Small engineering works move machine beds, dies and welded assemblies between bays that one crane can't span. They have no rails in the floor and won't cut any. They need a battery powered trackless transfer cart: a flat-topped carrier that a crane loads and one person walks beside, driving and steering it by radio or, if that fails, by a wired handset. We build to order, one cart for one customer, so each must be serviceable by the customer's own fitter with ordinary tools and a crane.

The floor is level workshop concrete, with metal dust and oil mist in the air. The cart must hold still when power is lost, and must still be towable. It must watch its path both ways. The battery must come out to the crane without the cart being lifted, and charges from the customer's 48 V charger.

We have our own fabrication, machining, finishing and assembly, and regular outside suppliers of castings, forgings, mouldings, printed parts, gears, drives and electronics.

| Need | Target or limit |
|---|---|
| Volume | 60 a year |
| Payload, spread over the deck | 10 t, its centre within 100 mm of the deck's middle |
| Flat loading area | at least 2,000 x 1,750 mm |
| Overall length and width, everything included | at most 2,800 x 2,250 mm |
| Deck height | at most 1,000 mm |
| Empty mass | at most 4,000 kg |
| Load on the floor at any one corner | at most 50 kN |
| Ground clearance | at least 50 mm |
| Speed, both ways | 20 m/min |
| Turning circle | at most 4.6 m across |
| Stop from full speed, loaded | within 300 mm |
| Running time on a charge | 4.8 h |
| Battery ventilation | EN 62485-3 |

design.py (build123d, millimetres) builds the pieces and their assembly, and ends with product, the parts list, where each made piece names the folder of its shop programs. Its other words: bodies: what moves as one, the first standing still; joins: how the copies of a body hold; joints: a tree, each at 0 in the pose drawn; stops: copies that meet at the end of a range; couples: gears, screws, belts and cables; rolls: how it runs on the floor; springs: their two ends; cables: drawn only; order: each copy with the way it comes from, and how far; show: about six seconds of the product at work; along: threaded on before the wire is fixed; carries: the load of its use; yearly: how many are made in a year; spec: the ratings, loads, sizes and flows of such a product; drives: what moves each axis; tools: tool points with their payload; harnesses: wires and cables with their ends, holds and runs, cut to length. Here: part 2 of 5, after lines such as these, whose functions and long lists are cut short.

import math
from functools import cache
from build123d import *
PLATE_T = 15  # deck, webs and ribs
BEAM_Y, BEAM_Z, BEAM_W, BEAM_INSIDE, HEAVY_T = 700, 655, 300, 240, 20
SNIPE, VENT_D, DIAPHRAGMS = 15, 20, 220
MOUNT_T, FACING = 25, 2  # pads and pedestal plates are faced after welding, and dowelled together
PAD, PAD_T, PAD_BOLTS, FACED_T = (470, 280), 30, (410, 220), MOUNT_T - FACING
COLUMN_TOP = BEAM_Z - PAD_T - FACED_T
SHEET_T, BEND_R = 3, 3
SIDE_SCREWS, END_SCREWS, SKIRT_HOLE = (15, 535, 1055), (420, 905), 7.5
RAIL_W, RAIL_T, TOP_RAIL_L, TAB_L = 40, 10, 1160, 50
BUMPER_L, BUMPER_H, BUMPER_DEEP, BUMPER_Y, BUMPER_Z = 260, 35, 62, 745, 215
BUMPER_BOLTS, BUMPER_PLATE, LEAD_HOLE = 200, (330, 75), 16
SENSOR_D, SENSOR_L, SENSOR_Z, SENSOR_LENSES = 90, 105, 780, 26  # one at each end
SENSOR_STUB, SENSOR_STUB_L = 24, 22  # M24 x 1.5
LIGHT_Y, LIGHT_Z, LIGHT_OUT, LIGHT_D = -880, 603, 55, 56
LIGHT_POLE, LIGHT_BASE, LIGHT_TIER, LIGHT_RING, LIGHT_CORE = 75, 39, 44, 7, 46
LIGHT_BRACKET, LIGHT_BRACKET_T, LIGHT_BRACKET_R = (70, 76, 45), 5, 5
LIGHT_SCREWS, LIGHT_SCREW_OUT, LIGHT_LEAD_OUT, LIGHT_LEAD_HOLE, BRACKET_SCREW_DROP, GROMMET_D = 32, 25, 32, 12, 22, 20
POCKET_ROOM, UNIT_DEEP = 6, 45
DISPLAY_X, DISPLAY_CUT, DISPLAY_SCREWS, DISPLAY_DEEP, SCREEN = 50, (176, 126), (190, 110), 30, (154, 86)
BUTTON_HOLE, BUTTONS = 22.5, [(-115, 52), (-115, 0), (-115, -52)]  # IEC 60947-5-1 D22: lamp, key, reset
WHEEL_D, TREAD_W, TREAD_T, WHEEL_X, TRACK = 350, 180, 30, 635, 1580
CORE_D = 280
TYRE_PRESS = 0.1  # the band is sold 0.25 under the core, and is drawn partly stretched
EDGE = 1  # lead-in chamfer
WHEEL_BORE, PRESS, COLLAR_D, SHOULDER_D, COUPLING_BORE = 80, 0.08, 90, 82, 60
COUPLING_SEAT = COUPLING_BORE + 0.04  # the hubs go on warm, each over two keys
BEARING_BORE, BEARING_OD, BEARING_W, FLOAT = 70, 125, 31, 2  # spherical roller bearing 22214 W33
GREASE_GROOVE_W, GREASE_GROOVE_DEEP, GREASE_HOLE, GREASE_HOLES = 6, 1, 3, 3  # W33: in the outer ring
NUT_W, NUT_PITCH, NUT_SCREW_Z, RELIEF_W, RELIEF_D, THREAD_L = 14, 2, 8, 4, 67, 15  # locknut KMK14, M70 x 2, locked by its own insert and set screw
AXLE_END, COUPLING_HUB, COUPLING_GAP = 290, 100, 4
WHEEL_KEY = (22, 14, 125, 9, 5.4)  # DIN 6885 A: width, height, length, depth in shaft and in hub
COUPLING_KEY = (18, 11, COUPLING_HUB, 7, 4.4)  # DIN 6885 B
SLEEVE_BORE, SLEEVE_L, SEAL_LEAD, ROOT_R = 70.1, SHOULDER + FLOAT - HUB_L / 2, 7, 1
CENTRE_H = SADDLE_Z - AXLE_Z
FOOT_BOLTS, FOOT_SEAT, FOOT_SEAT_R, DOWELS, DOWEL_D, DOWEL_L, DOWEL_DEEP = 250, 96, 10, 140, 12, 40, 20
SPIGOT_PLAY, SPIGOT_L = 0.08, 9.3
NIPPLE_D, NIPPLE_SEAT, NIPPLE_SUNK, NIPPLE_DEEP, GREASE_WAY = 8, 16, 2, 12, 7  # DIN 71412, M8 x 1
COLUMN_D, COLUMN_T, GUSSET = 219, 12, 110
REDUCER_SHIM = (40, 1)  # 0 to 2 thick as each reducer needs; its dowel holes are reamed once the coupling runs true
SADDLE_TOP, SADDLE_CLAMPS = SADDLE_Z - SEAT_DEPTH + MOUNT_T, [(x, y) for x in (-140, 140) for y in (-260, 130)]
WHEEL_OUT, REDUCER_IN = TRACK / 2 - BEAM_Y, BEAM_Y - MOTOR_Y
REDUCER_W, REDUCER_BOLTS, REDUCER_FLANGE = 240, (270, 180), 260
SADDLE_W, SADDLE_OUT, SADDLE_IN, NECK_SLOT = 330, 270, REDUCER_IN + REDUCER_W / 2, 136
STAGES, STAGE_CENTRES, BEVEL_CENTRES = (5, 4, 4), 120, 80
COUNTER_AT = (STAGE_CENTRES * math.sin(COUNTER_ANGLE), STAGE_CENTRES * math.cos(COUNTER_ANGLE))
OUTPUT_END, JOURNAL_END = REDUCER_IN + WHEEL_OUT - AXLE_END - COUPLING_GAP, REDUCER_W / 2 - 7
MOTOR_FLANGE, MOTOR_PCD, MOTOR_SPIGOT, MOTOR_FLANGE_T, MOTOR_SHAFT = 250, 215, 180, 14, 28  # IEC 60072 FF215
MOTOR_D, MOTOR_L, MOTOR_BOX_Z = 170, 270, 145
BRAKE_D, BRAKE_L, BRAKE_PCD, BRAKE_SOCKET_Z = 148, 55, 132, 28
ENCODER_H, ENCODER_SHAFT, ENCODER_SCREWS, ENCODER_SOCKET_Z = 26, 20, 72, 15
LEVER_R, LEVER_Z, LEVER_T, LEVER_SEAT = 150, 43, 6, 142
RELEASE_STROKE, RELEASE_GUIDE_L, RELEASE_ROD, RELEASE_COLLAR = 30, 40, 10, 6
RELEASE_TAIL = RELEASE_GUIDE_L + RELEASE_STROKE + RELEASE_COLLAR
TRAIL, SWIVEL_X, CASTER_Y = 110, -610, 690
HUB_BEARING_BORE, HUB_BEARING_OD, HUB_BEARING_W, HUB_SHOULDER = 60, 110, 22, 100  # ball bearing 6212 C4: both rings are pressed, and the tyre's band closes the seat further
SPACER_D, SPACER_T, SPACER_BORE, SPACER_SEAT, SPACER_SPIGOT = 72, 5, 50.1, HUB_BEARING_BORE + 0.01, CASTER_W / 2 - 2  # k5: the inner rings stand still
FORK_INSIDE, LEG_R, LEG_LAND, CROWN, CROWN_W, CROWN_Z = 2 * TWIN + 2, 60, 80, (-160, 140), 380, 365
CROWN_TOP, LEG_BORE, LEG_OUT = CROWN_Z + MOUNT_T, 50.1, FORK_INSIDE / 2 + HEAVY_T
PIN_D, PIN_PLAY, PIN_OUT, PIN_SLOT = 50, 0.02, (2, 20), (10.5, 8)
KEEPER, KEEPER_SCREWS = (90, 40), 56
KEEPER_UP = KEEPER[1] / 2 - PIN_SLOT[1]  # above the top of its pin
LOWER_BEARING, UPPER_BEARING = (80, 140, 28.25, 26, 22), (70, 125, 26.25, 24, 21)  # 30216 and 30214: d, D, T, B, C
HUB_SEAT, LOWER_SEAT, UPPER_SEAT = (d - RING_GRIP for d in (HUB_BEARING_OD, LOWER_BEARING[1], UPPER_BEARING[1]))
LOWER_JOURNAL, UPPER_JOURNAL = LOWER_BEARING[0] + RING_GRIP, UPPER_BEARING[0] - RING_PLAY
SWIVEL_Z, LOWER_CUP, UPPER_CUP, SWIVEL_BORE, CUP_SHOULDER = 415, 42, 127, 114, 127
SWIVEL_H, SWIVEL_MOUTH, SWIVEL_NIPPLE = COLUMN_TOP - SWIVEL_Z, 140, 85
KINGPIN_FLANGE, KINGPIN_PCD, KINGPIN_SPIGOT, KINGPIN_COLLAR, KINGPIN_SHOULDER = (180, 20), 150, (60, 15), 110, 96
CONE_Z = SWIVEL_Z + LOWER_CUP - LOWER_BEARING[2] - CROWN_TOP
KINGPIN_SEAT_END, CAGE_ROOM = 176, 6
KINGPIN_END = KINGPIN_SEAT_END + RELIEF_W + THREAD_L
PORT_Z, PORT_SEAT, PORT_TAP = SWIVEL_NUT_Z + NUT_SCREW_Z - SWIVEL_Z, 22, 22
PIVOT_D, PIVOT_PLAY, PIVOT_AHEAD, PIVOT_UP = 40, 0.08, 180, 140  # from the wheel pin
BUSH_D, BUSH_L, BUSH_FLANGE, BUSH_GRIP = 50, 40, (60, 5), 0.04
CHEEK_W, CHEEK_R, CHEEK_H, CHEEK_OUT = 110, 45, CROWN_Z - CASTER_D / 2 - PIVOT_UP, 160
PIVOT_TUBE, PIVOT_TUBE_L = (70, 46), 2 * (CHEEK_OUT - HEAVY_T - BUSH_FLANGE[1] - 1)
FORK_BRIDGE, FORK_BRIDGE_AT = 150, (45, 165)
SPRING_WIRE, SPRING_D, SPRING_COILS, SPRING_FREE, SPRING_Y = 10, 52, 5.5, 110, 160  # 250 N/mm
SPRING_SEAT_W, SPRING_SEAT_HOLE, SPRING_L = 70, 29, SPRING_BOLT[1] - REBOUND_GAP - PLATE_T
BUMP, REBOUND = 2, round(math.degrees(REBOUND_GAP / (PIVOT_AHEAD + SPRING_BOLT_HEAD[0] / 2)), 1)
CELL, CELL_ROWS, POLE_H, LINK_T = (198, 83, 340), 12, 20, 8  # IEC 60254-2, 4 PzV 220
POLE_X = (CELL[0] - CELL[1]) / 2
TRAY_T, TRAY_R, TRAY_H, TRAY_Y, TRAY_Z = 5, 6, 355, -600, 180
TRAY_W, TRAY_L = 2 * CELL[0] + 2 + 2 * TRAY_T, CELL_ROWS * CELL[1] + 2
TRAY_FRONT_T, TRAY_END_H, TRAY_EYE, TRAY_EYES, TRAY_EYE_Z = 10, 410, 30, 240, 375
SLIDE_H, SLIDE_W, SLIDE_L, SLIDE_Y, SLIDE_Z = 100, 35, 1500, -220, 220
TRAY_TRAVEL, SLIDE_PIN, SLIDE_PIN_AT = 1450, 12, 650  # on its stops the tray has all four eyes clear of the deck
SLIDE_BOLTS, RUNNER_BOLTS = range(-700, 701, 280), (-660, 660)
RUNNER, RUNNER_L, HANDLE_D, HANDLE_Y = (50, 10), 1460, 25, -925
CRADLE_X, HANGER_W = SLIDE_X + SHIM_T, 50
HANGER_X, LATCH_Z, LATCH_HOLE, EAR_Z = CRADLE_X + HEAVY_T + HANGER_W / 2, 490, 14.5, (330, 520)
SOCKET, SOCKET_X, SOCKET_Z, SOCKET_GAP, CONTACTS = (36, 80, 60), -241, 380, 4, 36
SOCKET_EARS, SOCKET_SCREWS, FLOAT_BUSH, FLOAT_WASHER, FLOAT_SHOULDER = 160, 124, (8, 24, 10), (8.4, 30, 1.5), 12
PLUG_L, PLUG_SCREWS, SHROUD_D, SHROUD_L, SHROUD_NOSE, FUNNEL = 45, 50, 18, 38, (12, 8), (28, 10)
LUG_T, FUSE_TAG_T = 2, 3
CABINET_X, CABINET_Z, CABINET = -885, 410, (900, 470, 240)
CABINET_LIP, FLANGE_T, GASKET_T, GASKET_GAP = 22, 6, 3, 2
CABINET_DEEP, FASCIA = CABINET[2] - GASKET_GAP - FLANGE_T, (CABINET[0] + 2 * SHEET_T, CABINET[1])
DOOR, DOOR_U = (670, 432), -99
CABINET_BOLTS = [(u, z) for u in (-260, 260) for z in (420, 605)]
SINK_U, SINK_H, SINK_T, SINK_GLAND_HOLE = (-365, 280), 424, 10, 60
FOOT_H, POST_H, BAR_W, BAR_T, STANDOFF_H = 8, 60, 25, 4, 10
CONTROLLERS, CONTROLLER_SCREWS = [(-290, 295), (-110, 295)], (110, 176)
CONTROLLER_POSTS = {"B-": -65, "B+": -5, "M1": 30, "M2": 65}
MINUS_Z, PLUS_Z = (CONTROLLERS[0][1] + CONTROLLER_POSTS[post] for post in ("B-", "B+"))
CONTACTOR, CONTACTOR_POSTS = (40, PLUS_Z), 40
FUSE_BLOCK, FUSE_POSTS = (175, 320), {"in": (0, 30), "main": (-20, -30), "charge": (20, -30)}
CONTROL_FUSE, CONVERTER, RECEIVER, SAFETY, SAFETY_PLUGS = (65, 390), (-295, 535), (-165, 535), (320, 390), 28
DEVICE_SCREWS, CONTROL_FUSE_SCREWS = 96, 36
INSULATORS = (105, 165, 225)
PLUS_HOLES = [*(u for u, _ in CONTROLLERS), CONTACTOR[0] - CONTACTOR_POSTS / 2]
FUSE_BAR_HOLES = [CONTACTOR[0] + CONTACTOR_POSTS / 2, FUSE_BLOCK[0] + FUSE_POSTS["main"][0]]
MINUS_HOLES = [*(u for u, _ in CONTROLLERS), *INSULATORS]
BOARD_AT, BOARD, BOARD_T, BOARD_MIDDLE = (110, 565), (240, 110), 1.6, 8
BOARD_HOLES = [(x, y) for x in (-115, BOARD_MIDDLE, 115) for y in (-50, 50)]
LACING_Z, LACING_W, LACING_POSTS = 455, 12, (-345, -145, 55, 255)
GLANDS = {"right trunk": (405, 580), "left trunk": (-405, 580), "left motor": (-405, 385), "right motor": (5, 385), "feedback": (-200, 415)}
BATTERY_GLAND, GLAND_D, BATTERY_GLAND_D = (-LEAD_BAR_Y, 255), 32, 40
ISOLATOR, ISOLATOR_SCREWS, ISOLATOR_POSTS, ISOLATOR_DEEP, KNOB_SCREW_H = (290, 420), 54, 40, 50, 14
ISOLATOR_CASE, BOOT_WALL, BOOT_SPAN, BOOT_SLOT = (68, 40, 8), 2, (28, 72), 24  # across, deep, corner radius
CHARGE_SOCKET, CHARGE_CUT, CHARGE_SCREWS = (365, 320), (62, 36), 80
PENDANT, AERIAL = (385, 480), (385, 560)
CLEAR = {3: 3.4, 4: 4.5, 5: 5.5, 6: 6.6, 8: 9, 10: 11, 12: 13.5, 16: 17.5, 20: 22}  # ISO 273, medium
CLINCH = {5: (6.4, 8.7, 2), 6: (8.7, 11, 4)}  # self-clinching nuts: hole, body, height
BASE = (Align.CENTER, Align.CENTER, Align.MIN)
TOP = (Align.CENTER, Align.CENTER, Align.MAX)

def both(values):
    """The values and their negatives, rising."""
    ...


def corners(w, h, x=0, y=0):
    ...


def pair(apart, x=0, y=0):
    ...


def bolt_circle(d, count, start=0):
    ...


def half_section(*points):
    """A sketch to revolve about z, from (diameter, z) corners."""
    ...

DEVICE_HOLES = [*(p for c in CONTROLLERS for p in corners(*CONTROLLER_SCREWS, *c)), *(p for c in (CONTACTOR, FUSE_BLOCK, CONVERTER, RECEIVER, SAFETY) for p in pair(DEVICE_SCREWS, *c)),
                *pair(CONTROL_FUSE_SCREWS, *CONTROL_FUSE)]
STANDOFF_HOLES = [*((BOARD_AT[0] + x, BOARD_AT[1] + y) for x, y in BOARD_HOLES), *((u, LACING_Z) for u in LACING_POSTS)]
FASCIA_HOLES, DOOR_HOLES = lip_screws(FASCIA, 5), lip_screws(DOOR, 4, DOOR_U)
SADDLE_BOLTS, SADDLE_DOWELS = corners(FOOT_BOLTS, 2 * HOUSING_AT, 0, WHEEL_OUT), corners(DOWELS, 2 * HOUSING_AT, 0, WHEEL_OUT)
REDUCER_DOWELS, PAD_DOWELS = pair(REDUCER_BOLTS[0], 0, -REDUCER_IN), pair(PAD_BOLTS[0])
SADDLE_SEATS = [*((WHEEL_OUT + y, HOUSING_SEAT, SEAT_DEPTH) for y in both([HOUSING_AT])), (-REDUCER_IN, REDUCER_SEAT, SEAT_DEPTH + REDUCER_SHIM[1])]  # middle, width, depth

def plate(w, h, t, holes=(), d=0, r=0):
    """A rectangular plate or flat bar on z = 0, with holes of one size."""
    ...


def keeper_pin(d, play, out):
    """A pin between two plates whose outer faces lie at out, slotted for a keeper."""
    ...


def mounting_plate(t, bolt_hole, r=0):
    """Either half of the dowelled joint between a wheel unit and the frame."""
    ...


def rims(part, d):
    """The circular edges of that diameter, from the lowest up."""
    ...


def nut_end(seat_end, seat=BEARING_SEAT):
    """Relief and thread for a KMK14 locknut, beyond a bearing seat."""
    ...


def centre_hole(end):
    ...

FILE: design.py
@cache
def saddle_blank():
    with BuildPart() as saddle:
        with BuildSketch():
            with Locations((0, (SADDLE_OUT - SADDLE_IN) / 2)):
                RectangleRounded(SADDLE_W, SADDLE_OUT + SADDLE_IN, SNIPE)
            with Locations((0, -SADDLE_IN)):  # the reducer's neck slides in here
                SlotCenterToCenter(2 * (SADDLE_IN - REDUCER_IN), NECK_SLOT, rotation=90, mode=Mode.SUBTRACT)
        extrude(amount=MOUNT_T)
        for holes, d in ((SADDLE_BOLTS, 20), (SADDLE_DOWELS + REDUCER_DOWELS, DOWEL_D), (corners(*REDUCER_BOLTS, 0, -REDUCER_IN), CLEAR[16]), ([(0, MOUNT_T)], MOUNT_T),
                         (SADDLE_CLAMPS, CLEAR[6])):
            with Locations(*holes):
                Hole(d / 2)
    return saddle.part


@cache
def make_saddle_plate():
    with BuildPart() as saddle:
        add(saddle_blank())
        for y, w, deep in SADDLE_SEATS:
            with Locations((0, y)):
                Box(SADDLE_W, w, deep, align=BASE, mode=Mode.SUBTRACT)
    return saddle.part


@cache
def make_reducer_shim():
    w, t = REDUCER_SHIM
    return plate(w, REDUCER_W, t, [(0, y) for y in (0, *both([REDUCER_BOLTS[1] / 2]))], CLEAR[16], 3)


@cache
def make_pedestal_column():
    with BuildPart() as column:
        Cylinder(COLUMN_D / 2, COLUMN_TOP - SADDLE_TOP, align=BASE)
        Hole(COLUMN_D / 2 - COLUMN_T)
    return column.part


@cache
def make_pedestal_plate():
    return mounting_plate(FACED_T, CLEAR[20], SNIPE)


@cache
def make_pedestal_gusset():
    with BuildPart() as gusset:
        with BuildSketch():
            Polygon((SNIPE, 0), (GUSSET, 0), (GUSSET, SNIPE), (SNIPE, GUSSET), (0, GUSSET), (0, SNIPE), align=None)
        extrude(amount=PLATE_T)
    return gusset.part


# ---------------------------------------------------------------- Casters

@cache
def make_caster_plate():
    with BuildPart() as top:
        add(mounting_plate(FACED_T, CLEAR[20], SNIPE))
        Hole(SWIVEL_MOUTH / 2)
    return top.part


@cache
def make_pivot_cheek():
    """About the fork's pivot."""
    with BuildPart() as cheek:
        with BuildSketch() as outline:
            Polygon((-CHEEK_R, -CHEEK_R), (CHEEK_R, -CHEEK_R), (CHEEK_W / 2, CHEEK_H), (-CHEEK_W / 2, CHEEK_H), align=None)
            fillet(outline.vertices().group_by(Axis.Y)[0], CHEEK_R - 5)
        extrude(amount=HEAVY_T)
        Hole(PIVOT_D / 2)
        chamfer(rims(cheek, PIVOT_D)[-1], EDGE)
        with Locations(*pair(KEEPER_SCREWS, 0, PIVOT_D / 2 + KEEPER_UP)):
            Hole(10 / 2)
    return cheek.part


@cache
def make_pivot_tube():
    with BuildPart() as tube:
        Cylinder(PIVOT_TUBE[0] / 2, PIVOT_TUBE_L)
        Hole(BUSH_D / 2)
        chamfer(rims(tube, BUSH_D), EDGE)
    return tube.part


@cache
def make_pivot_pin():
    return keeper_pin(PIVOT_D, PIVOT_PLAY, CHEEK_OUT)


def swivel_bores():
    """(diameter, z) of the lower and of the upper bore, each from its mouth inward; the upper one is relieved above its cup."""
    mouth, cup_top = UPPER_BEARING[1] + EDGE, UPPER_CUP + UPPER_BEARING[3]
    return ([(LOWER_SEAT + 2 * EDGE, 0), (LOWER_SEAT, EDGE), (LOWER_SEAT, LOWER_CUP), (CUP_SHOULDER, LOWER_CUP), (CUP_SHOULDER, LOWER_CUP + CAGE_ROOM), (SWIVEL_BORE, LOWER_CUP + CAGE_ROOM)],
            [(mouth + 2 * EDGE, SWIVEL_H), (mouth, SWIVEL_H - EDGE), (mouth, cup_top + 2 * EDGE), (UPPER_SEAT, cup_top), (UPPER_SEAT, UPPER_CUP)])


@cache
def make_swivel_housing():
    lower, upper = swivel_bores()
    with BuildPart() as housing:
        revolve(half_section((COLUMN_D, 0), (COLUMN_D, SWIVEL_H), *upper, (SWIVEL_BORE, UPPER_CUP), *lower[::-1]), Axis.Z)
        chamfer(rims(housing, COLUMN_D), EDGE)
        with Locations(Plane.YZ.offset(COLUMN_D / 2)):
            with Locations((0, PORT_Z)):
                Hole(PORT_SEAT / 2, NIPPLE_SUNK)
                Hole(12 / 2, PORT_TAP)
                Hole(10.2 / 2, (COLUMN_D - SWIVEL_BORE) / 2)
            with Locations((0, SWIVEL_NIPPLE)):
                Hole(NIPPLE_SEAT / 2, NIPPLE_SUNK)
                Hole(NIPPLE_D / 2, NIPPLE_DEEP)
                Hole(GREASE_WAY / 2, (COLUMN_D - SWIVEL_BORE) / 2 + 1)
    return housing.part


def kingpin_outline():
    """(diameter, z) from the spigot up; the flange seats at z = 0."""
    (flange, t), (spigot, deep), seat = KINGPIN_FLANGE, KINGPIN_SPIGOT, LOWER_JOURNAL
    spigot, seat_top = spigot - SPIGOT_PLAY, CONE_Z + LOWER_BEARING[2]
    return [(spigot - 2 * EDGE, -deep), (spigot, EDGE - deep), (spigot, 0), (flange, 0), (flange, t - EDGE), (flange - 2 * EDGE, t), (KINGPIN_COLLAR, t),
            (KINGPIN_COLLAR, CONE_Z - 4), (KINGPIN_COLLAR - 2 * EDGE, CONE_Z - 1), (KINGPIN_SHOULDER, CONE_Z), (seat, CONE_Z), (seat, seat_top), (seat - 4, seat_top + 6),
            (seat - 4, KINGPIN_SEAT_END - 40), (UPPER_JOURNAL, KINGPIN_SEAT_END - 32), *nut_end(KINGPIN_SEAT_END, UPPER_JOURNAL)]


@cache
def make_kingpin():
    with BuildPart() as kingpin:
        revolve(half_section((0, -KINGPIN_SPIGOT[1]), *kingpin_outline(), *centre_hole(KINGPIN_END)), Axis.Z)
        fillet([rims(kingpin, LOWER_JOURNAL)[0], rims(kingpin, KINGPIN_COLLAR)[0]], ROOT_R)
        with Locations(*bolt_circle(KINGPIN_PCD, 8, 22.5)):
            Hole(12 / 2)
    return kingpin.part


@cache
def make_fork_crown():
    with BuildPart() as crown:
        with BuildSketch():
            with Locations((sum(CROWN) / 2, 0)):
                RectangleRounded(CROWN[1] - CROWN[0], CROWN_W, SNIPE)
        extrude(amount=MOUNT_T)
        Hole(KINGPIN_SPIGOT[0] / 2)
        chamfer(rims(crown, KINGPIN_SPIGOT[0])[-1], EDGE)
        with Locations(*bolt_circle(KINGPIN_PCD, 8, 22.5)):
            Hole(CLEAR[12] / 2)
        with Locations(*[(-TRAIL, y) for y in both([SPRING_Y])]):
            Hole(20 / 2)
    return crown.part


@cache
def make_fork_leg():
    """About the wheel pin; the land above it lies flat against the crown at the end of the springs' stroke."""
    bump, nose = math.radians(BUMP), PIVOT_AHEAD + LEG_R - 5
    land = [(x, PIVOT_UP + CHEEK_H / math.cos(bump) - (PIVOT_AHEAD - x) * math.tan(bump)) for x in (LEG_LAND / 2, -LEG_LAND / 2)]
    with BuildPart() as leg:
        with BuildSketch() as outline:
            Polygon((-LEG_R, -LEG_R), (LEG_R - SNIPE, -LEG_R), (nose, PIVOT_UP - LEG_R / 2), (nose, PIVOT_UP + LEG_R - 10), *land, align=None)
            fillet(outline.vertices().group_by(Axis.X)[-1], CHEEK_R)
            fillet(outline.vertices().group_by(Axis.Y)[0], LEG_R - 5)
            with Locations((PIVOT_AHEAD, PIVOT_UP)):
                Circle(PIVOT_TUBE[0] / 2 + 0.2, mode=Mode.SUBTRACT)
        extrude(amount=HEAVY_T)
        Hole(LEG_BORE / 2)
        chamfer(rims(leg, LEG_BORE)[-1], EDGE)
        with Locations(*pair(KEEPER_SCREWS, 0, PIN_D / 2 + KEEPER_UP)):
            Hole(10 / 2)
    return leg.part


@cache
def make_fork_bridge():
    return plate(FORK_BRIDGE, FORK_INSIDE, PLATE_T)


@cache
def make_spring_seat():
    """About the spring; its straight edge, toward -y, is welded to the leg."""
    with BuildPart() as seat:
        with BuildSketch():
            Rectangle(SPRING_SEAT_W, SPRING_Y - LEG_OUT, align=(Align.CENTER, Align.MAX))
            Circle(SPRING_SEAT_W / 2)
        extrude(amount=PLATE_T)
        Hole(SPRING_SEAT_HOLE / 2)
    return seat.part


@cache
def make_caster_spring():
    with BuildPart() as spring:
        Cylinder(SPRING_D / 2, SPRING_L, align=BASE)
        Hole(SPRING_D / 2 - SPRING_WIRE)
    return spring.part


@cache
def make_caster_pin():
    return keeper_pin(PIN_D, PIN_PLAY, LEG_OUT)


@cache
def make_keeper_plate():
    return plate(*KEEPER, RAIL_T, pair(KEEPER_SCREWS), CLEAR[10], 5)


def spacer_outline():
    """(diameter, z) from the spigot's end; the flange seats at z = 0."""
    return [(SPACER_SEAT - 2 * EDGE, -SPACER_SPIGOT), (SPACER_SEAT, EDGE - SPACER_SPIGOT), (SPACER_SEAT, 0), (SPACER_D, 0), (SPACER_D, SPACER_T - EDGE), (SPACER_D - 2 * EDGE, SPACER_T)]


@cache
def make_side_spacer():
    """Pressed into a hub bearing, so that it stays with the wheel and leads the pin through it."""
    with BuildPart() as spacer:
        revolve(half_section((SPACER_BORE, -SPACER_SPIGOT), *spacer_outline(), (SPACER_BORE, SPACER_T)), Axis.Z)
        chamfer(rims(spacer, SPACER_BORE), EDGE)
    return spacer.part


# ---------------------------------------------------------------- Battery tray and cabinet

@cache
def make_tray_body():
    with BuildPart() as tray:
        with BuildSketch(Plane.XZ) as section:
            Rectangle(TRAY_W, TRAY_H, align=(Align.CENTER, Align.MIN))
            with Locations((0, TRAY_T)):
                Rectangle(TRAY_W - 2 * TRAY_T, TRAY_H, align=(Align.CENTER, Align.MIN), mode=Mode.SUBTRACT)
            fillet(section.vertices().group_by(Axis.Y)[1], TRAY_R)
            fillet(section.vertices().group_by(Axis.Y)[0], TRAY_R + TRAY_T)
        extrude(amount=TRAY_L / 2, both=True)
    return tray.part


def tray_wall(t):
    """An end of the tray, with two lifting eyes above the cells."""
    with BuildPart() as end:
        with BuildSketch():
            RectangleRounded(TRAY_W, TRAY_END_H, TRAY_R + TRAY_T, align=(Align.CENTER, Align.MIN))
        extrude(amount=t)
        with Locations(*pair(TRAY_EYES, 0, TRAY_EYE_Z)):
            Hole(TRAY_EYE / 2)
    return end.part


@cache
def make_tray_end():
    return tray_wall(TRAY_T)


@cache
def make_tray_front():
    with BuildPart() as front:
        with BuildSketch():  # ears that stop on the hangers; one carries the plug
            with Locations((0, sum(EAR_Z) / 2 - TRAY_Z)):
                RectangleRounded(2 * HANGER_X + HANGER_W, EAR_Z[1] - EAR_Z[0], TRAY_R)
        extrude(amount=TRAY_FRONT_T)
        add(tray_wall(TRAY_FRONT_T))
        with Locations(*pair(2 * HANGER_X, 0, LATCH_Z - TRAY_Z)):
            Hole(LATCH_HOLE / 2)
        with Locations(*[(SOCKET_X, SOCKET_Z - TRAY_Z + z) for z in both([PLUG_SCREWS / 2])]):
            Hole(SKIRT_HOLE / 2)
    return front.part


@cache
def make_tray_runner():
    return plate(RUNNER_L, *RUNNER, [(y, 0) for y in RUNNER_BOLTS], CLEAR[10])


@cache
def make_tray_handle():
    with BuildPart() as handle:
        Cylinder(HANDLE_D / 2, TRAY_W)
    return handle.part


@cache
def make_cabinet_body():
    w, h, _ = CABINET
    with BuildPart() as body:
        with BuildSketch(Plane.YZ) as section:
            Rectangle(h, CABINET_DEEP, align=(Align.CENTER, Align.MIN))
            with Locations((0, SHEET_T)):
                Rectangle(h - 2 * SHEET_T, CABINET_DEEP, align=(Align.CENTER, Align.MIN), mode=Mode.SUBTRACT)
            fillet(section.vertices().group_by(Axis.Y)[1], BEND_R)
            fillet(section.vertices().group_by(Axis.Y)[0], BEND_R + SHEET_T)
        extrude(amount=w / 2, both=True)
        for holes, d in ((GLANDS.values(), GLAND_D + 0.5), ([BATTERY_GLAND], BATTERY_GLAND_D + 0.5), (CABINET_BOLTS, 10)):
            with Locations(*[(u, z - CABINET_Z) for u, z in holes]):
                Hole(d / 2, 2 * SHEET_T)
    return body.part


@cache
def make_cabinet_side():
    with BuildPart() as side:
        with BuildSketch() as outline:
            Rectangle(CABINET_DEEP, CABINET[1], align=(Align.MIN, Align.CENTER))
            fillet(outline.vertices().group_by(Axis.X)[0], BEND_R + SHEET_T)
        extrude(amount=SHEET_T)
    return side.part


def lip_opening(size, x=0):
    with BuildSketch() as opening:
        with Locations((x, 0)):
            RectangleRounded(*(v - 2 * CABINET_LIP for v in size), BEND_R)
    return opening.sketch


def lip_frame(size, t, holes, d, x=0):
    """A panel's lip as an endless frame."""
    with BuildPart() as frame:
        with BuildSketch():
            with Locations((x, 0)):
                RectangleRounded(*size, BEND_R)
            add(lip_opening(size, x), mode=Mode.SUBTRACT)
        extrude(amount=t)
        with Locations(*holes):
            Hole(d / 2)
    return frame.part


@cache
def make_cabinet_flange():
    return lip_frame(FASCIA, FLANGE_T, FASCIA_HOLES, 5)


@cache
def make_fascia_gasket():
    return lip_frame(FASCIA, GASKET_T, FASCIA_HOLES, CLEAR[6])


@cache
def make_cover_gasket():
    return lip_frame(DOOR, GASKET_T, DOOR_HOLES, CLEAR[6], DOOR_U)


@cache
def make_cabinet_cover():
    return plate(*DOOR, SHEET_T, [(u - DOOR_U, y) for u, y in DOOR_HOLES], CLEAR[6], BEND_R)


@cache
def make_cabinet_fascia():
    with BuildPart() as fascia:
        add(plate(*FASCIA, SHEET_T, FASCIA_HOLES, CLEAR[6], BEND_R))
        extrude(lip_opening(DOOR, DOOR_U), amount=SHEET_T, mode=Mode.SUBTRACT)
        with Locations(*DOOR_HOLES):
            Hole(CLINCH[5][0] / 2)
        with Locations((0, -CABINET_Z)):
            for holes, d in (([PENDANT, AERIAL, ISOLATOR], BUTTON_HOLE), (pair(ISOLATOR_SCREWS, *ISOLATOR), CLEAR[5]), (pair(CHARGE_SCREWS, *CHARGE_SOCKET), CLINCH[5][0])):
                with Locations(*holes):
                    Hole(d / 2)
            with Locations(CHARGE_SOCKET):
                Box(*CHARGE_CUT, SHEET_T, align=BASE, mode=Mode.SUBTRACT)
    return fascia.part


@cache
def make_heat_sink_plate():
    with BuildPart() as sink:
        with BuildSketch():
            with Locations((sum(SINK_U) / 2, 0)):
                RectangleRounded(SINK_U[1] - SINK_U[0], SINK_H, 5)
            with Locations((SAFETY[0], SAFETY[1] - CABINET_Z)):
                RectangleRounded(DEVICE_SCREWS + 24, 110, 5)
        extrude(amount=SINK_T)
        with Locations((0, -CABINET_Z)):
            for holes, d in ((CABINET_BOLTS, 10), (DEVICE_HOLES, 5), (STANDOFF_HOLES, 3), ([(u, MINUS_Z) for u in INSULATORS], 8),
                             ([GLANDS["right motor"], GLANDS["feedback"]], SINK_GLAND_HOLE)):
                with Locations(*holes):
                    Hole(d / 2)
    return sink.part


def strip(holes, w, t, d):
    with BuildPart() as bar:
        with BuildSketch():
            with Locations(((holes[0] + holes[-1]) / 2, 0)):
                RectangleRounded(holes[-1] - holes[0] + w + 3, w, 2)
        extrude(amount=t)
        with Locations(*[(u, 0) for u in holes]):
            Hole(d / 2)
    return bar.part


@cache
def make_plus_bus_bar():
    return strip(PLUS_HOLES, BAR_W, BAR_T, CLEAR[8])


@cache
def make_fuse_bus_bar():
    return strip(FUSE_BAR_HOLES, BAR_W, BAR_T, CLEAR[8])


@cache
def make_minus_bus_bar():
    return strip(MINUS_HOLES, BAR_W, BAR_T, CLEAR[8])


@cache
def make_lacing_bar():
    return strip(LACING_POSTS, LACING_W, SHEET_T, CLEAR[3])


@cache
def make_relay_board():
    return plate(*BOARD, BOARD_T, BOARD_HOLES, 3.2)


# ---------------------------------------------------------------- Bought fasteners

HEX_HEADS = {8: (13, 5.3), 10: (16, 6.4), 12: (18, 7.5), 16: (24, 10), 20: (30, 12.5)}  # ISO 4017: across flats, height
CAP_HEADS = {4: (7, 3), 5: (8.5, 4), 6: (10, 5)}  # ISO 4762: diameter, key
BUTTON_HEADS = {3: (5.7, 1.65, 2), 5: (9.5, 2.75, 3), 6: (10.5, 3.3, 4)}  # ISO 7380: diameter, height, key


@cache
def make_hex_bolt(d, length):
    flats, height = HEX_HEADS[d]
    with BuildPart() as bolt:
        with BuildSketch():
            RegularPolygon(flats / 2, 6, major_radius=False)
        extrude(amount=height)
        Cylinder(d / 2, length, align=TOP)
    return bolt.part


@cache
def make_terminal_bolt():
    with BuildPart() as bolt:
        with Locations((0, 0, 2)):
            add(make_hex_bolt(8, 18))
        Cylinder(8, 2, align=BASE)
    return bolt.part


def socket_screw(d, length, head, key):
    with BuildPart() as screw:
        revolve(half_section((0, -length), (d, -length), *head, (0, head[-1][1])), Axis.Z)
        with BuildSketch(Plane.XY.offset(head[-1][1])):
            RegularPolygon(key / 2, 6, major_radius=False)
        extrude(amount=-d / 3, mode=Mode.SUBTRACT)
    return screw.part


@cache
def make_cap_screw(d, length):
    head, key = CAP_HEADS[d]
    return socket_screw(d, length, [(d, 0), (head, 0), (head, d)], key)


@cache
def make_button_screw(d, length):
    head, height, key = BUTTON_HEADS[d]
    return socket_screw(d, length, [(d, 0), (head, 0), (head, 0.2 * height), (0.8 * head, 0.65 * height), (head / 2, height)], key)


@cache
def make_hatch_screw():
    return socket_screw(10, 25, [(10, -6.2), (22.4, 0)], 6)


@cache
def make_shoulder_screw(d, length, shoulder, head, key):
    """Its shoulder seats at z = 0; shoulder and head are (diameter, length)."""
    return socket_screw(d, length, [(d, 0), *steps(0, shoulder, (head[0], shoulder[1] + head[1]))], key)


@cache
def make_ring(bore, outside, t):
    with BuildPart() as ring:
        Cylinder(outside / 2, t, align=BASE)
        Hole(bore / 2)
    return ring.part


@cache
def make_thin_nut(d, flats, t):
    with BuildPart() as nut:
        with BuildSketch():
            RegularPolygon(flats / 2, 6, major_radius=False)
        extrude(amount=t)
        Hole(d / 2)
    return nut.part


@cache
def make_clinch_nut(d):
    shank, body, height = CLINCH[d]
    with BuildPart() as nut:
        Cylinder(body / 2, height, align=BASE)
        Cylinder(shank / 2, 0.9, align=TOP)
        Hole(d / 2)
    return nut.part


@cache
def make_dowel():
    with BuildPart() as dowel:
        Cylinder(DOWEL_D / 2, DOWEL_L, align=BASE)
        chamfer(dowel.edges().filter_by(GeomType.CIRCLE), 1.2)
    return dowel.part


@cache
def make_wheel_key():
    w, h, length, _, _ = WHEEL_KEY
    with BuildPart() as key:
        with BuildSketch(Plane.YZ):
            SlotOverall(length, w, rotation=90)
        extrude(amount=h)
    return key.part


@cache
def make_coupling_key():
    w, h, length, _, _ = COUPLING_KEY
    with BuildPart() as key:
        Box(h, w, length, align=(Align.MIN, Align.CENTER, Align.CENTER))
    return key.part


@cache
def make_locknut():
    with BuildPart() as nut:
        revolve(half_section((BEARING_BORE, 0), (83, 0), (92, 3), (92, NUT_W), (BEARING_BORE, NUT_W)), Axis.Z)
        with PolarLocations(46, 4):
            Box(7, 8, NUT_W, align=BASE, mode=Mode.SUBTRACT)
        with BuildSketch(Plane.YZ.rotated((0, 0, 45)).offset(46)):  # socket of the set screw, which presses a threaded insert onto the shaft
            with Locations((0, NUT_SCREW_Z)):
                RegularPolygon(2, 6, major_radius=False)
        extrude(amount=-4, mode=Mode.SUBTRACT)
    return nut.part


@cache
def make_grease_nipple():
    with BuildPart() as nipple:
        with BuildSketch():
            RegularPolygon(4.5, 6, major_radius=False)
        extrude(amount=3)
        revolve(half_section((0, -5.5), (NIPPLE_D, -5.5), (NIPPLE_D, 3), (4.5, 6), (6.5, 8), (3.5, 10.5), (0, 10.5)), Axis.Z)
    return nipple.part


@cache
def make_standoff():
    with BuildPart() as standoff:
        with BuildSketch():
            RegularPolygon(2.75, 6, major_radius=False)
        extrude(amount=STANDOFF_H)
        Cylinder(1.5, 6, align=TOP)
        with Locations((0, 0, STANDOFF_H)):
            Hole(1.5, 8)
    return standoff.part


# ---------------------------------------------------------------- Bought running gear

@cache
def make_tyre_band(d=WHEEL_D, w=TREAD_W, tread=TREAD_T, core=CORE_D):
    return make_ring(core - TYRE_PRESS, d - 2 * tread, w)

@cache
def make_tyre(d=WHEEL_D, w=TREAD_W, tread=TREAD_T):
    with BuildPart() as tyre:
        add(make_ring(d - 2 * tread, d, w))
        fillet(rims(tyre, d), tread / 5)
    return tyre.part


@cache
def make_pivot_bush():
    """Its flange seats at z = 0."""
    (flange, t), seat = BUSH_FLANGE, BUSH_D + BUSH_GRIP
    with BuildPart() as bush:
        revolve(half_section((PIVOT_D, t - BUSH_L), (seat - 2 * EDGE, t - BUSH_L), (seat, t + EDGE - BUSH_L), (seat, 0), (flange, 0), (flange, t), (PIVOT_D, t)), Axis.Z)
        chamfer(rims(bush, PIVOT_D), EDGE)
    return bush.part


@cache
def make_shaft_seal(d, outside, w):
    with BuildPart() as seal:
        revolve(half_section((d + 2, 0), (outside, 0), (outside, w), (outside - 4, w), (outside - 4, 2), (d + 8, 2), (d + 8, 0.8 * w), (d + 3, 0.8 * w), (d, 0.6 * w), (d, 0.5 * w)), Axis.Z)
    return seal.part


@cache
def make_axle_bearing_outer_ring():
    """The housing's grease way opens into the groove, whose holes lead in between the two rows of rollers."""
    with BuildPart() as ring:
        Cylinder(BEARING_OD / 2, BEARING_W)
        chamfer(ring.edges().filter_by(GeomType.CIRCLE), 1.5)
        Sphere(57, mode=Mode.SUBTRACT)
        with BuildSketch():
            Circle(BEARING_OD / 2)
            Circle(BEARING_OD / 2 - GREASE_GROOVE_DEEP, mode=Mode.SUBTRACT)
        extrude(amount=GREASE_GROOVE_W / 2, both=True, mode=Mode.SUBTRACT)
        with PolarLocations(BEARING_OD / 2, GREASE_HOLES, 180), Locations(Plane.YZ):
            Hole(GREASE_HOLE / 2, (BEARING_OD - BEARING_BORE) / 2)
    return ring.part


@cache
def make_axle_bearing_inner_ring():
    """With its two rows of rollers."""
    half = [(BEARING_BORE, 14), (73, BEARING_W / 2), (84, BEARING_W / 2), (86, 11), (114, 14), (118, 2), (89, 1)]
    with BuildPart() as ring:
        revolve(half_section(*half, *[(d, -z) for d, z in half[::-1]]), Axis.Z)
        Sphere(56.96, mode=Mode.INTERSECT)
    return ring.part


def raceway(size, z):
    return 0.3 * size[0] + 0.7 * size[1] - 4 + 0.56 * z


@cache
def make_taper_cup(size):
    _, outside, _, _, w = size
    with BuildPart() as cup:
        revolve(half_section((raceway(size, 0), 0), (outside - 4, 0), (outside, 2), (outside, w), (raceway(size, w), w)), Axis.Z)
    return cup.part


@cache
def make_taper_cone(size):
    """With its rollers; the cup's back lies on z = 0."""
    d, _, total, w, _ = size
    with BuildPart() as cone:
        revolve(half_section((d, total - w), (d + 13, total - w), (d + 13, 6), (raceway(size, 3) - 0.08, 3), (raceway(size, 20) - 0.08, 20), (d + 26, 23), (d + 26, total),
                             (d + 5, total), (d, total - 2.5)), Axis.Z)
    return cone.part


@cache
def make_hub_bearing_outer_ring():
    with BuildPart() as ring:
        add(make_ring(95, HUB_BEARING_OD, HUB_BEARING_W))
        chamfer(rims(ring, HUB_BEARING_OD), 1.5)
        with Locations((0, 0, HUB_BEARING_W / 2)):
            Torus(42.5, 7.98, mode=Mode.SUBTRACT)
    return ring.part


@cache
def make_hub_bearing_inner_ring():
    """With its row of balls and its two seals."""
    with BuildPart() as ring:
        add(make_ring(HUB_BEARING_BORE, 75.5, HUB_BEARING_W))
        chamfer(rims(ring, HUB_BEARING_BORE), 1.5)
        with Locations((0, 0, HUB_BEARING_W / 2)):
            Torus(42.5, 7.94)
        with Locations((0, 0, 1), (0, 0, HUB_BEARING_W - 2)):
            add(make_ring(74, 94.6, 1))
    return ring.part


@cache
def make_gear_coupling():
    end = COUPLING_HUB + COUPLING_GAP / 2
    half = [(40, COUPLING_GAP / 2), (COUPLING_BORE, COUPLING_GAP / 2), (COUPLING_BORE, end), (86, end), (86, 54), (112, 54), (118, 48), (118, 14), (168, 14)]
    with BuildPart() as coupling:
        revolve(half_section(*half, *[(d, -z) for d, z in half[::-1]]), Axis.Z)
        with Locations(*[(0, 0, z) for z in both([end - COUPLING_HUB / 2])]):
            Box(COUPLING_BORE + 2 * COUPLING_KEY[4], COUPLING_KEY[0], COUPLING_HUB, mode=Mode.SUBTRACT)
        with BuildSketch():
            with PolarLocations(71, 6):
                RegularPolygon(8, 6, major_radius=False)
        extrude(amount=21, both=True)
    return coupling.part


@cache
def make_reducer_case():
    """About the output shaft, which lies along z; the motor flange faces +y."""
    shafts = [((0, 0), 70, 104, 75), (COUNTER_AT, 30, 68, 36), ((0, STAGE_CENTRES), 24, 60, 32)]
    with BuildPart() as case:
        with BuildSketch():
            Circle(115)
            Polygon((-99, -56), (99, -56), (155, 40), (155, CENTRE_H), (-155, CENTRE_H), (-155, 40), align=None)
        extrude(amount=REDUCER_W / 2, both=True)
        with BuildSketch(Plane.XY.offset(-REDUCER_W / 2), Plane.XY.offset(REDUCER_W / 2)):
            Polygon((-140, 45), (-105, -15), (-85, 45), (-48, 85), (-48, 145), (-140, 145), align=None)
        extrude(amount=18, both=True, mode=Mode.SUBTRACT)
        for centre, journal, room, cap in shafts:
            with Locations(centre):
                Cylinder(cap, REDUCER_W + 14)
                Cylinder(room, REDUCER_W - 50, mode=Mode.SUBTRACT)
                Cylinder(journal / 2 + 0.04, 2 * JOURNAL_END + 0.2, mode=Mode.SUBTRACT)
        Cylinder(35.04, REDUCER_W, align=BASE, mode=Mode.SUBTRACT)
        with Locations(Plane.ZX.offset(REDUCER_FLANGE)):
            Cylinder(65, REDUCER_FLANGE - CENTRE_H, align=TOP)
            Cylinder(MOTOR_FLANGE / 2, 20, align=TOP)
            Hole(MOTOR_SPIGOT / 2, 5)
            Hole(25.04, 75.1)
            with Locations((0, 0, -50)):
                Cylinder(35.04, 20.2, mode=Mode.SUBTRACT)
            Hole(12.5, 85)
            with Locations(*bolt_circle(MOTOR_PCD, 4, 45)):
                Hole(6, 20)
        with Locations(Plane.XZ.offset(-CENTRE_H)):
            with Locations(*corners(*REDUCER_BOLTS)):
                Hole(8, 32)
            with Locations(*pair(REDUCER_BOLTS[0])):
                Hole(DOWEL_D / 2, DOWEL_DEEP)
        with BuildSketch(Plane.YZ.offset(155)):  # oil level and filler plugs
            with Locations((65, 0), (130, 0)):
                RegularPolygon(12, 6)
        extrude(amount=8)
    return case.part


def keyed_shaft(outline, keys=()):
    """A bought unit's shaft about z, its gears at their pitch diameters; keys are (reach, width, length, z)."""
    with BuildPart() as shaft:
        revolve(half_section((0, outline[0][1]), *outline, (0, outline[-1][1])), Axis.Z)
        for reach, w, length, z in keys:
            with Locations((0, 0, z)):
                Box(reach, w, length, align=(Align.MIN, Align.CENTER, Align.CENTER))
    return shaft.part


def steps(start, *lands):
    """(diameter, z) corners of a stepped shaft, from each land's diameter and end."""
    ends = [start, *(z for _, z in lands)]
    return [p for (d, z), before in zip(lands, ends) for p in ((d, before), (d, z))]


@cache
def make_reducer_output_shaft():
    with BuildPart() as shaft:
        add(keyed_shaft(steps(-JOURNAL_END, (70, 20), (200, 90), (70, OUTPUT_END - COUPLING_HUB), (COUPLING_SEAT, OUTPUT_END))))
        with Locations((0, 0, OUTPUT_END)):  # its two keys
            Box(COUPLING_BORE + 2 * (COUPLING_KEY[1] - COUPLING_KEY[3]), COUPLING_KEY[0], COUPLING_KEY[2], align=TOP)
    return shaft.part


@cache
def make_reducer_countershaft():
    return keyed_shaft(steps(-JOURNAL_END, (30, -90), (128, -38), (30, 17), (39.4, 93), (30, JOURNAL_END)))


@cache
def make_reducer_bevel_shaft():
    return keyed_shaft([*steps(-JOURNAL_END, (24, -92), (31.4, -36), (24, -32), (112, -14)), (76, -9.5), (76, -14), *steps(-14, (24, JOURNAL_END))])


@cache
def make_reducer_input_pinion():
    """Hangs from the motor flange's face."""
    with BuildPart() as pinion:
        add(keyed_shaft([(18.4, -102), (27.4, -84), *steps(-84, (24, -75), (50, -60), (70, -40), (50, -8))]))
        Hole(MOTOR_SHAFT / 2, 62)
        Box(17.3, 8, 62, align=(Align.MIN, Align.CENTER, Align.MAX), mode=Mode.SUBTRACT)
    return pinion.part


@cache
def make_motor_stator():
    outside = steps(-4, (MOTOR_SPIGOT, 0), (MOTOR_FLANGE, MOTOR_FLANGE_T), (MOTOR_D, 210), (MOTOR_D + 4, 245), (MOTOR_D, MOTOR_L))
    inside = steps(-4, (35.08, 20), (150, 45), (111, 175), (150, 250), (35.08, MOTOR_L))
    with BuildPart() as stator:
        with Locations((-105, 0, MOTOR_BOX_Z)):
            Box(50, 90, 90)
        fillet(stator.edges().filter_by(Axis.X), 8)
        with BuildSketch(Plane.YZ.offset(-130)):  # glands of the armature and thermal switch leads
            for d, z in ((34, MOTOR_BOX_Z - 15), (16, MOTOR_BOX_Z + 28)):
                with Locations((0, z)):
                    RegularPolygon(d / 2, 6)
        extrude(amount=-20)
        revolve(half_section(*outside, *inside[::-1]), Axis.Z)
        with Locations(*bolt_circle(MOTOR_PCD, 4, 45)):
            Hole(7.25, MOTOR_FLANGE_T)
        with Locations(*[(x, y, MOTOR_L) for x, y in bolt_circle(BRAKE_PCD, 6, 30)]):
            Hole(3, 15)
    return stator.part


@cache
def make_motor_armature():
    lands = steps(-60, (MOTOR_SHAFT, -4), (35, 20.1), (42, 28), (90, 45), (109, 175), (90, 192), (70, 238), (42, 249.9), (35, MOTOR_L), (25, MOTOR_L + 31), (12, MOTOR_L + BRAKE_L + ENCODER_SHAFT))
    return keyed_shaft(lands, [(17, 8, 40, -34), (15.5, 8, 20, MOTOR_L + 12.5), (7.5, 4, 16, MOTOR_L + BRAKE_L + ENCODER_SHAFT / 2)])


@cache
def make_brake_body():
    """Its disc runs against the motor's end shield."""
    with BuildPart() as brake:
        for d, low, high in ((BRAKE_D - 1, 10.2, 18), (BRAKE_D, 18.3, BRAKE_L)):  # pressure plate, coil
            with Locations((0, 0, low)):
                add(make_ring(43, d, high - low))
        with Locations(*bolt_circle(BRAKE_PCD, 3, 90)):
            Cylinder(5.5, 19, align=BASE)
            Hole(3.2)
        with Locations((0, 0, LEVER_Z - LEVER_T / 2 - 0.1)):
            add(make_ring(LEVER_SEAT - 0.1, BRAKE_D + 1, LEVER_T + 0.2), mode=Mode.SUBTRACT)
        with Locations(*[(x, y, BRAKE_L) for x, y in pair(ENCODER_SCREWS)]):
            Hole(2, 10)
    return brake.part


@cache
def make_brake_lever():
    """The hand release: its ring draws the pressure plate back by ball ramps, and the brake's springs return it."""
    with BuildPart() as lever:
        with BuildSketch():
            Circle(BRAKE_D / 2 + 8)
            with Locations((0, LEVER_R / 2)):
                SlotCenterToCenter(LEVER_R, 22, rotation=90)
            Circle(LEVER_SEAT / 2, mode=Mode.SUBTRACT)
            with Locations((0, LEVER_R)):
                Circle(4, mode=Mode.SUBTRACT)
        extrude(amount=LEVER_T / 2, both=True)
    return lever.part


@cache
def make_release_guide():
    with BuildPart() as guide:
        add(make_thin_nut(RELEASE_ROD + 0.1, 32, 8))
        with Locations((0, 0, -RELEASE_GUIDE_L)):
            add(make_ring(RELEASE_ROD + 0.1, SENSOR_STUB, RELEASE_GUIDE_L))
    return guide.part


@cache
def make_release_handle():
    with BuildPart() as handle:
        with Locations((0, 0, 42)):
            Cylinder(9, 80, rotation=(0, 90, 0))
        fillet(handle.edges().filter_by(GeomType.CIRCLE), 4)
        add(keyed_shaft(steps(-RELEASE_TAIL, (16, RELEASE_COLLAR - RELEASE_TAIL), (RELEASE_ROD, 8), (16, 42))))
    return handle.part


@cache
def make_brake_disc():
    with BuildPart() as disc:
        revolve(half_section((25, 0.1), *steps(0.1, (119, 10.1), (42, 25)), (25, 25)), Axis.Z)
        Box(15.8, 8, 25, align=(Align.MIN, Align.CENTER, Align.MIN), mode=Mode.SUBTRACT)
    return disc.part


@cache
def make_encoder_body():
    with BuildPart() as encoder:
        Cylinder(29, ENCODER_H, align=BASE)
        Box(ENCODER_SCREWS + 12, 16, 2, align=BASE)
        with Locations(Plane.XZ.offset(42)):
            with Locations((0, ENCODER_SOCKET_Z)):
                Cylinder(8.5, 16, align=TOP)
                Hole(7.7, 9.5)
                Cylinder(4, 9.5, align=TOP)
        Hole(10.05, ENCODER_SHAFT + 2)
        with Locations(*pair(ENCODER_SCREWS)):
            Hole(2.25)
    return encoder.part


@cache
def make_encoder_hub():
    with BuildPart() as hub:
        Cylinder(10, ENCODER_SHAFT + 1.9, align=BASE)
        Hole(6, ENCODER_SHAFT)
        Box(7.8, 4, ENCODER_SHAFT, align=(Align.MIN, Align.CENTER, Align.MIN), mode=Mode.SUBTRACT)
    return hub.part


# ---------------------------------------------------------------- Bought electrics

@cache
def make_cell():
    with BuildPart() as cell:
        Box(*CELL, align=BASE)
        chamfer(cell.edges().filter_by(Axis.Z) + cell.edges().group_by(Axis.Z)[0], 4)
        with Locations((0, 0, CELL[2])):
            Cylinder(18, 14, align=BASE)
            with Locations(*pair(2 * POLE_X)):
                add(make_ring(10, 26, POLE_H))
    return cell.part


@cache
def make_cell_link():
    with BuildPart() as link:
        Box(CELL[1], 14, LINK_T, align=BASE)
        with Locations(*pair(CELL[1])):
            Cylinder(15, LINK_T, align=BASE)
            Hole(5.5)
    return link.part


@cache
def make_battery_fuse():
    with BuildPart() as fuse:
        add(plate(CELL[1] + 27, 25, FUSE_TAG_T, pair(CELL[1]), 11, 3))
        Box(44, 30, 30)
    return fuse.part


def slide_member(solid, hollow=(), pin=None, slot=None):
    """A member of a telescopic slide, which runs out along x; bands of its section are (height, z from, z to), and a pin in the next member's slot stops it."""
    with BuildPart() as member:
        for bands, mode in ((solid, Mode.ADD), (hollow, Mode.SUBTRACT)):
            for h, low, high in bands:
                with Locations((0, 0, low)):
                    Box(SLIDE_L, h, high - low, align=BASE, mode=mode)
        if pin:
            with Locations((SLIDE_PIN_AT, 0, pin)):
                Box(SLIDE_PIN, SLIDE_PIN, 3.8, align=BASE)
        if slot:
            with Locations((SLIDE_PIN_AT - TRAY_TRAVEL / 4, 0, slot)):
                Box(TRAY_TRAVEL / 2 + SLIDE_PIN, SLIDE_PIN + 2, 4, align=BASE, mode=Mode.SUBTRACT)
    return member.part


@cache
def make_slide_outer_member():
    with BuildPart() as member:
        add(slide_member([(SLIDE_H, 0, 26)], [(84, 10, 22), (76, 22, 26)], pin=10))
        with Locations(*[(x, 0) for x in SLIDE_BOLTS]):
            Hole(10 / 2)
    return member.part


@cache
def make_slide_middle_member():
    return slide_member([(83.8, 10.1, 21.9), (75, 21.9, 31)], [(60, 17, 27), (52, 27, 31)], pin=17, slot=10.1)


@cache
def make_slide_inner_member():
    with BuildPart() as member:
        add(slide_member([(59.8, 17.1, 26.9), (51, 26.9, SLIDE_W)], slot=17.1))
        with Locations(*[(x, 0, SLIDE_W) for x in RUNNER_BOLTS]):
            Hole(10 / 2, 13)
    return member.part


@cache
def make_battery_socket():
    """Its ears lie on the socket plate; its pins begin behind the funnels, so that the shrouds have centred it before they meet."""
    mouth, bore = SOCKET[2], SHROUD_D + 0.4
    floor = mouth - SHROUD_L
    with BuildPart() as socket:
        Box(*SOCKET, align=BASE)
        add(plate(SOCKET[0], SOCKET_EARS, FLOAT_BUSH[2], [(0, y) for y in both([SOCKET_SCREWS / 2])], FLOAT_BUSH[1], 10))
        with Locations(*[(0, y) for y in both([CONTACTS / 2])]):
            with Locations((0, 0, mouth)):
                Cone(bore / 2, FUNNEL[0] / 2, FUNNEL[1], align=TOP, mode=Mode.SUBTRACT)
                Hole(bore / 2, SHROUD_L)
            with Locations((0, 0, floor)):
                Cylinder(4, SHROUD_L - FUNNEL[1] - SHROUD_NOSE[1], align=BASE)
    return socket.part


@cache
def make_battery_plug():
    """Stands on the tray's ear; its live contacts lie in two shrouds with tapered noses."""
    tip, nose = SHROUD_NOSE
    with BuildPart() as plug:
        Box(*SOCKET[:2], PLUG_L, align=BASE)
        with Locations(*[(0, y, PLUG_L) for y in both([CONTACTS / 2])]):
            Cylinder(SHROUD_D / 2, SHROUD_L - nose, align=BASE)
            with Locations((0, 0, SHROUD_L)):
                Cone(SHROUD_D / 2, tip / 2, nose, align=TOP)
                Hole(4, SHROUD_L)
        with Locations(*[(0, y) for y in both([PLUG_SCREWS / 2])]):
            Hole(6 / 2, 14)
    return plug.part


def device(size, screws, posts=(), sockets=()):
    """A panel-mounted unit: its body, a foot with screw holes, M8 posts, and plug sockets as (place, size)."""
    xs, ys = zip(*screws)
    with BuildPart() as unit:
        Box(*size, align=BASE)
        fillet(unit.edges().filter_by(Axis.Z), 4)
        Box(max(2 * max(xs) + 14, size[0]), 2 * max(ys) + 14, FOOT_H, align=BASE)
        with Locations(*screws):
            Hole(2.9)
        for x, y in posts:
            with Locations((x, y, POST_H)):
                Cylinder(10, POST_H - size[2], align=TOP)
                Hole(4, 18)
        for place, room in sockets:
            with Locations(place):
                Box(*room, mode=Mode.SUBTRACT)
    return unit.part


@cache
def make_motor_controller():
    return device((130, 160, 50), corners(*CONTROLLER_SCREWS), [(0, y) for y in CONTROLLER_POSTS.values()], [((-35, 80, 28), (22.8, 19, 10.2)), ((45, 60, 50), (10.2, 22.8, 19))])


@cache
def make_main_contactor():
    return device((74, 56, 50), pair(DEVICE_SCREWS), pair(CONTACTOR_POSTS))


@cache
def make_fuse_block():
    return device((74, 92, 48), pair(DEVICE_SCREWS), list(FUSE_POSTS.values()))


@cache
def make_control_fuse():
    return device((20, 40, 36), pair(CONTROL_FUSE_SCREWS))


@cache
def make_converter():
    return device((80, 70, 40), pair(DEVICE_SCREWS))


@cache
def make_radio_receiver():
    return device((80, 70, 40), pair(DEVICE_SCREWS), sockets=[((0, -35, 24), (18.6, 19, 10.2)), ((20, 0, 40), (6.4, 6.4, 9))])


@cache
def make_safety_controller():
    return device((70, 90, 50), pair(DEVICE_SCREWS), sockets=[((0, y, 50), (w, 11.6, 13)) for y, w in ((SAFETY_PLUGS, 47.1), (0, 28.1), (-SAFETY_PLUGS, 47.1))])


@cache
def make_insulator():
    with BuildPart() as insulator:
        revolve(half_section((0, -8), *steps(-8, (8, 0), (30, 15), (24, 45), (30, POST_H)), (0, POST_H)), Axis.Z)
        with Locations((0, 0, POST_H)):
            Hole(4, 18)
    return insulator.part


@cache
def make_isolator_body():
    """Stands behind the fascia, its posts toward +z."""
    across, deep, r = ISOLATOR_CASE
    with BuildPart() as isolator:
        add(plate(across, across, deep, r=r))
        with Locations(*[(0, y, ISOLATOR_DEEP) for y in both([ISOLATOR_POSTS / 2])]):
            Cylinder(10, 10, align=TOP)
            Hole(4, 18)
        with Locations(*pair(ISOLATOR_SCREWS)):
            Hole(2.5, 10)
        Hole(10, 15)
        Hole(2, 26)
    return isolator.part


@cache
def make_isolator_boot():
    """Stretches over the isolator's back and both of its posts; the battery's lead enters from below, the other from the side."""
    (across, _, r), (rim, top) = ISOLATOR_CASE, BOOT_SPAN
    with BuildPart() as boot:
        with Locations((0, 0, rim)):
            add(plate(across + 2 * BOOT_WALL, across + 2 * BOOT_WALL, top - rim, r=r + BOOT_WALL))
        with BuildSketch(Plane.XY.offset(rim)):
            RectangleRounded(across - 0.4, across - 0.4, r)
            Rectangle(BOOT_SLOT, across, align=(Align.CENTER, Align.MAX))
            with Locations((0, ISOLATOR_POSTS / 2)):
                Rectangle(across, BOOT_SLOT, align=(Align.MIN, Align.CENTER))
        extrude(amount=top - rim - BOOT_WALL, mode=Mode.SUBTRACT)
    return boot.part


@cache
def make_isolator_knob():
    with BuildPart() as knob:
        Box(12, 56, 22, align=BASE)
        fillet(knob.edges().filter_by(Axis.Z), 5)
        Cylinder(20, 8, align=BASE)
        Cylinder(10, 15 + SHEET_T, align=TOP)
        with Locations((0, 0, 22)):
            CounterBoreHole(CLEAR[4] / 2, 4, 22 - KNOB_SCREW_H)
    return knob.part


@cache
def make_charging_socket():
    with BuildPart() as socket:
        Box(64, 44, 22, align=BASE)
        fillet(socket.edges().group_by(Axis.Z)[-1], 3)
        Box(CHARGE_SCREWS + 16, 48, FOOT_H, align=BASE)
        Box(CHARGE_CUT[0] - 2, CHARGE_CUT[1] - 2, 40, align=TOP)
        with Locations(*pair(CHARGE_SCREWS)):
            Hole(2.9)
    return socket.part


def panel_unit(front):
    """A one-piece 22 mm unit with its terminals behind; its collar seats at z = 0."""
    with BuildPart() as unit:
        revolve(half_section((0, -UNIT_DEEP), *steps(-UNIT_DEEP, (20, -14), (22, 0)), *front, (0, front[-1][1])), Axis.Z)
    return unit.part


@cache
def make_stop_button():
    return panel_unit([*steps(0, (29.5, 11), (18, 19), (40, 28)), (36, 33), (24, 36)])


@cache
def make_reset_button():
    return panel_unit([*steps(0, (36, 8), (30, 12)), (26, 14)])


@cache
def make_power_lamp():
    return panel_unit([*steps(0, (29, 10)), (24, 14), (12, 16)])


@cache
def make_key_switch():
    with BuildPart() as switch:
        add(panel_unit([*steps(0, (29, 10)), (24, 12)]))
        Box(6, 22, 26, align=BASE)
    return switch.part


@cache
def make_pendant_socket():
    return panel_unit(steps(0, (29, 4), (24, 20)))


@cache
def make_aerial():
    return panel_unit([(48, 0), (46, 18), (36, 26)])


@cache
def make_display():
    with BuildPart() as display:
        add(plate(204, 145, 10, r=6))
        Box(DISPLAY_CUT[0] - 2, DISPLAY_CUT[1] - 2, DISPLAY_DEEP, align=TOP)
        with Locations((0, 0, 10)):
            Box(*SCREEN, 2, align=TOP, mode=Mode.SUBTRACT)
        with Locations(*corners(*DISPLAY_SCREWS)):
            Hole(2.5, 8.5)
        with Locations((0, 0, -DISPLAY_DEEP)):
            Box(16.6, 11.6, 13, mode=Mode.SUBTRACT)
    return display.part


@cache
def make_display_glass():
    return plate(*SCREEN, 1)


@cache
def make_gland(d, bore):
    with BuildPart() as gland:
        add(make_thin_nut(bore, d + 9, 7))
        revolve(half_section((bore + 4, -12), *steps(-12, (d, 0), (d + 6, 22)), (d, 28), (bore, 28), (bore, 12), (bore + 4, 8)), Axis.Z)
    return gland.part


@cache
def make_grommet():
    with BuildPart() as grommet:
        revolve(half_section((15, -2.5), *steps(-2.5, (24, 0), (GROMMET_D, SHEET_T), (24, SHEET_T + 2.5)), (15, SHEET_T + 2.5)), Axis.Z)
    return grommet.part


@cache
def make_cable_bush():
    with BuildPart() as bush:
        revolve(half_section((9.5, -1.5), *steps(-1.5, (15, 0), (LIGHT_LEAD_HOLE + 0.4, LIGHT_BRACKET_T)), (9.5, LIGHT_BRACKET_T)), Axis.Z)
    return bush.part


@cache
def make_bumper_rail():
    with BuildPart() as rail:
        Box(BUMPER_L, BUMPER_H, 14, align=BASE)
        with Locations(*pair(BUMPER_BOLTS)):
            Hole(4, 12)
    return rail.part


@cache
def make_bumper_rubber():
    with BuildPart() as rubber:
        with BuildSketch(Plane.YZ) as section:
            Polygon((-BUMPER_H / 2, 14), (BUMPER_H / 2, 14), (BUMPER_H / 2 - 3, BUMPER_DEEP), (3 - BUMPER_H / 2, BUMPER_DEEP), align=None)
            fillet(section.vertices().group_by(Axis.Y)[-1], 14)
        extrude(amount=BUMPER_L / 2, both=True)
        with Locations((0, 0, 14)):  # chamber of the contact strip
            Box(BUMPER_L - 10, BUMPER_H - 14, 34, align=BASE, mode=Mode.SUBTRACT)
    return rubber.part


@cache
def make_obstacle_sensor():
    with BuildPart() as sensor:
        revolve(half_section((0, -SENSOR_STUB_L), *steps(-SENSOR_STUB_L, (SENSOR_STUB, 0), (SENSOR_D, 12)), (SENSOR_D - 3, 13), (SENSOR_D - 5, 70), (60, SENSOR_L), (0, SENSOR_L)), Axis.Z)
        fillet(rims(sensor, SENSOR_D - 5), 30)
        fillet(rims(sensor, 60), 4)
        with Locations(*[(0, y, SENSOR_L) for y in both([SENSOR_LENSES / 2])]):
            Hole(9, 4)
        with Locations((0, 0, -SENSOR_STUB_L)):
            Hole(7.7, 9.5)
            Cylinder(4, 9.5, align=BASE)
    return sensor.part


@cache
def make_disc(d, t):
    with BuildPart() as disc:
        Cylinder(d / 2, t, align=BASE)
    return disc.part


@cache
def make_stack_light_base():
    with BuildPart() as base:
        with BuildSketch():
            Circle(LIGHT_D / 2)
            Rectangle(LIGHT_OUT - 6, LIGHT_D, align=(Align.MIN, Align.CENTER))
        extrude(amount=FOOT_H)
        lands = [(20, 24), (12, LIGHT_POLE - 8), (20, LIGHT_POLE), (LIGHT_D, LIGHT_POLE + LIGHT_BASE)]
        for d, h in [(LIGHT_CORE, LIGHT_TIER), (LIGHT_D + 2, LIGHT_RING)] * 2:
            lands.append((d, lands[-1][1] + h))
        revolve(half_section((0, FOOT_H), *steps(FOOT_H, *lands), (0, lands[-1][1])), Axis.Z)
        with Locations(*[(LIGHT_OUT - LIGHT_SCREW_OUT, y) for y in both([LIGHT_SCREWS / 2])]):
            Hole(2.9, FOOT_H)
    return base.part


# ---------------------------------------------------------------- Places

FRONT, REAR, LEFT, RIGHT, UP, DOWN = (1, 0, 0), (-1, 0, 0), (0, 1, 0), (0, -1, 0), (0, 0, 1), (0, 0, -1)
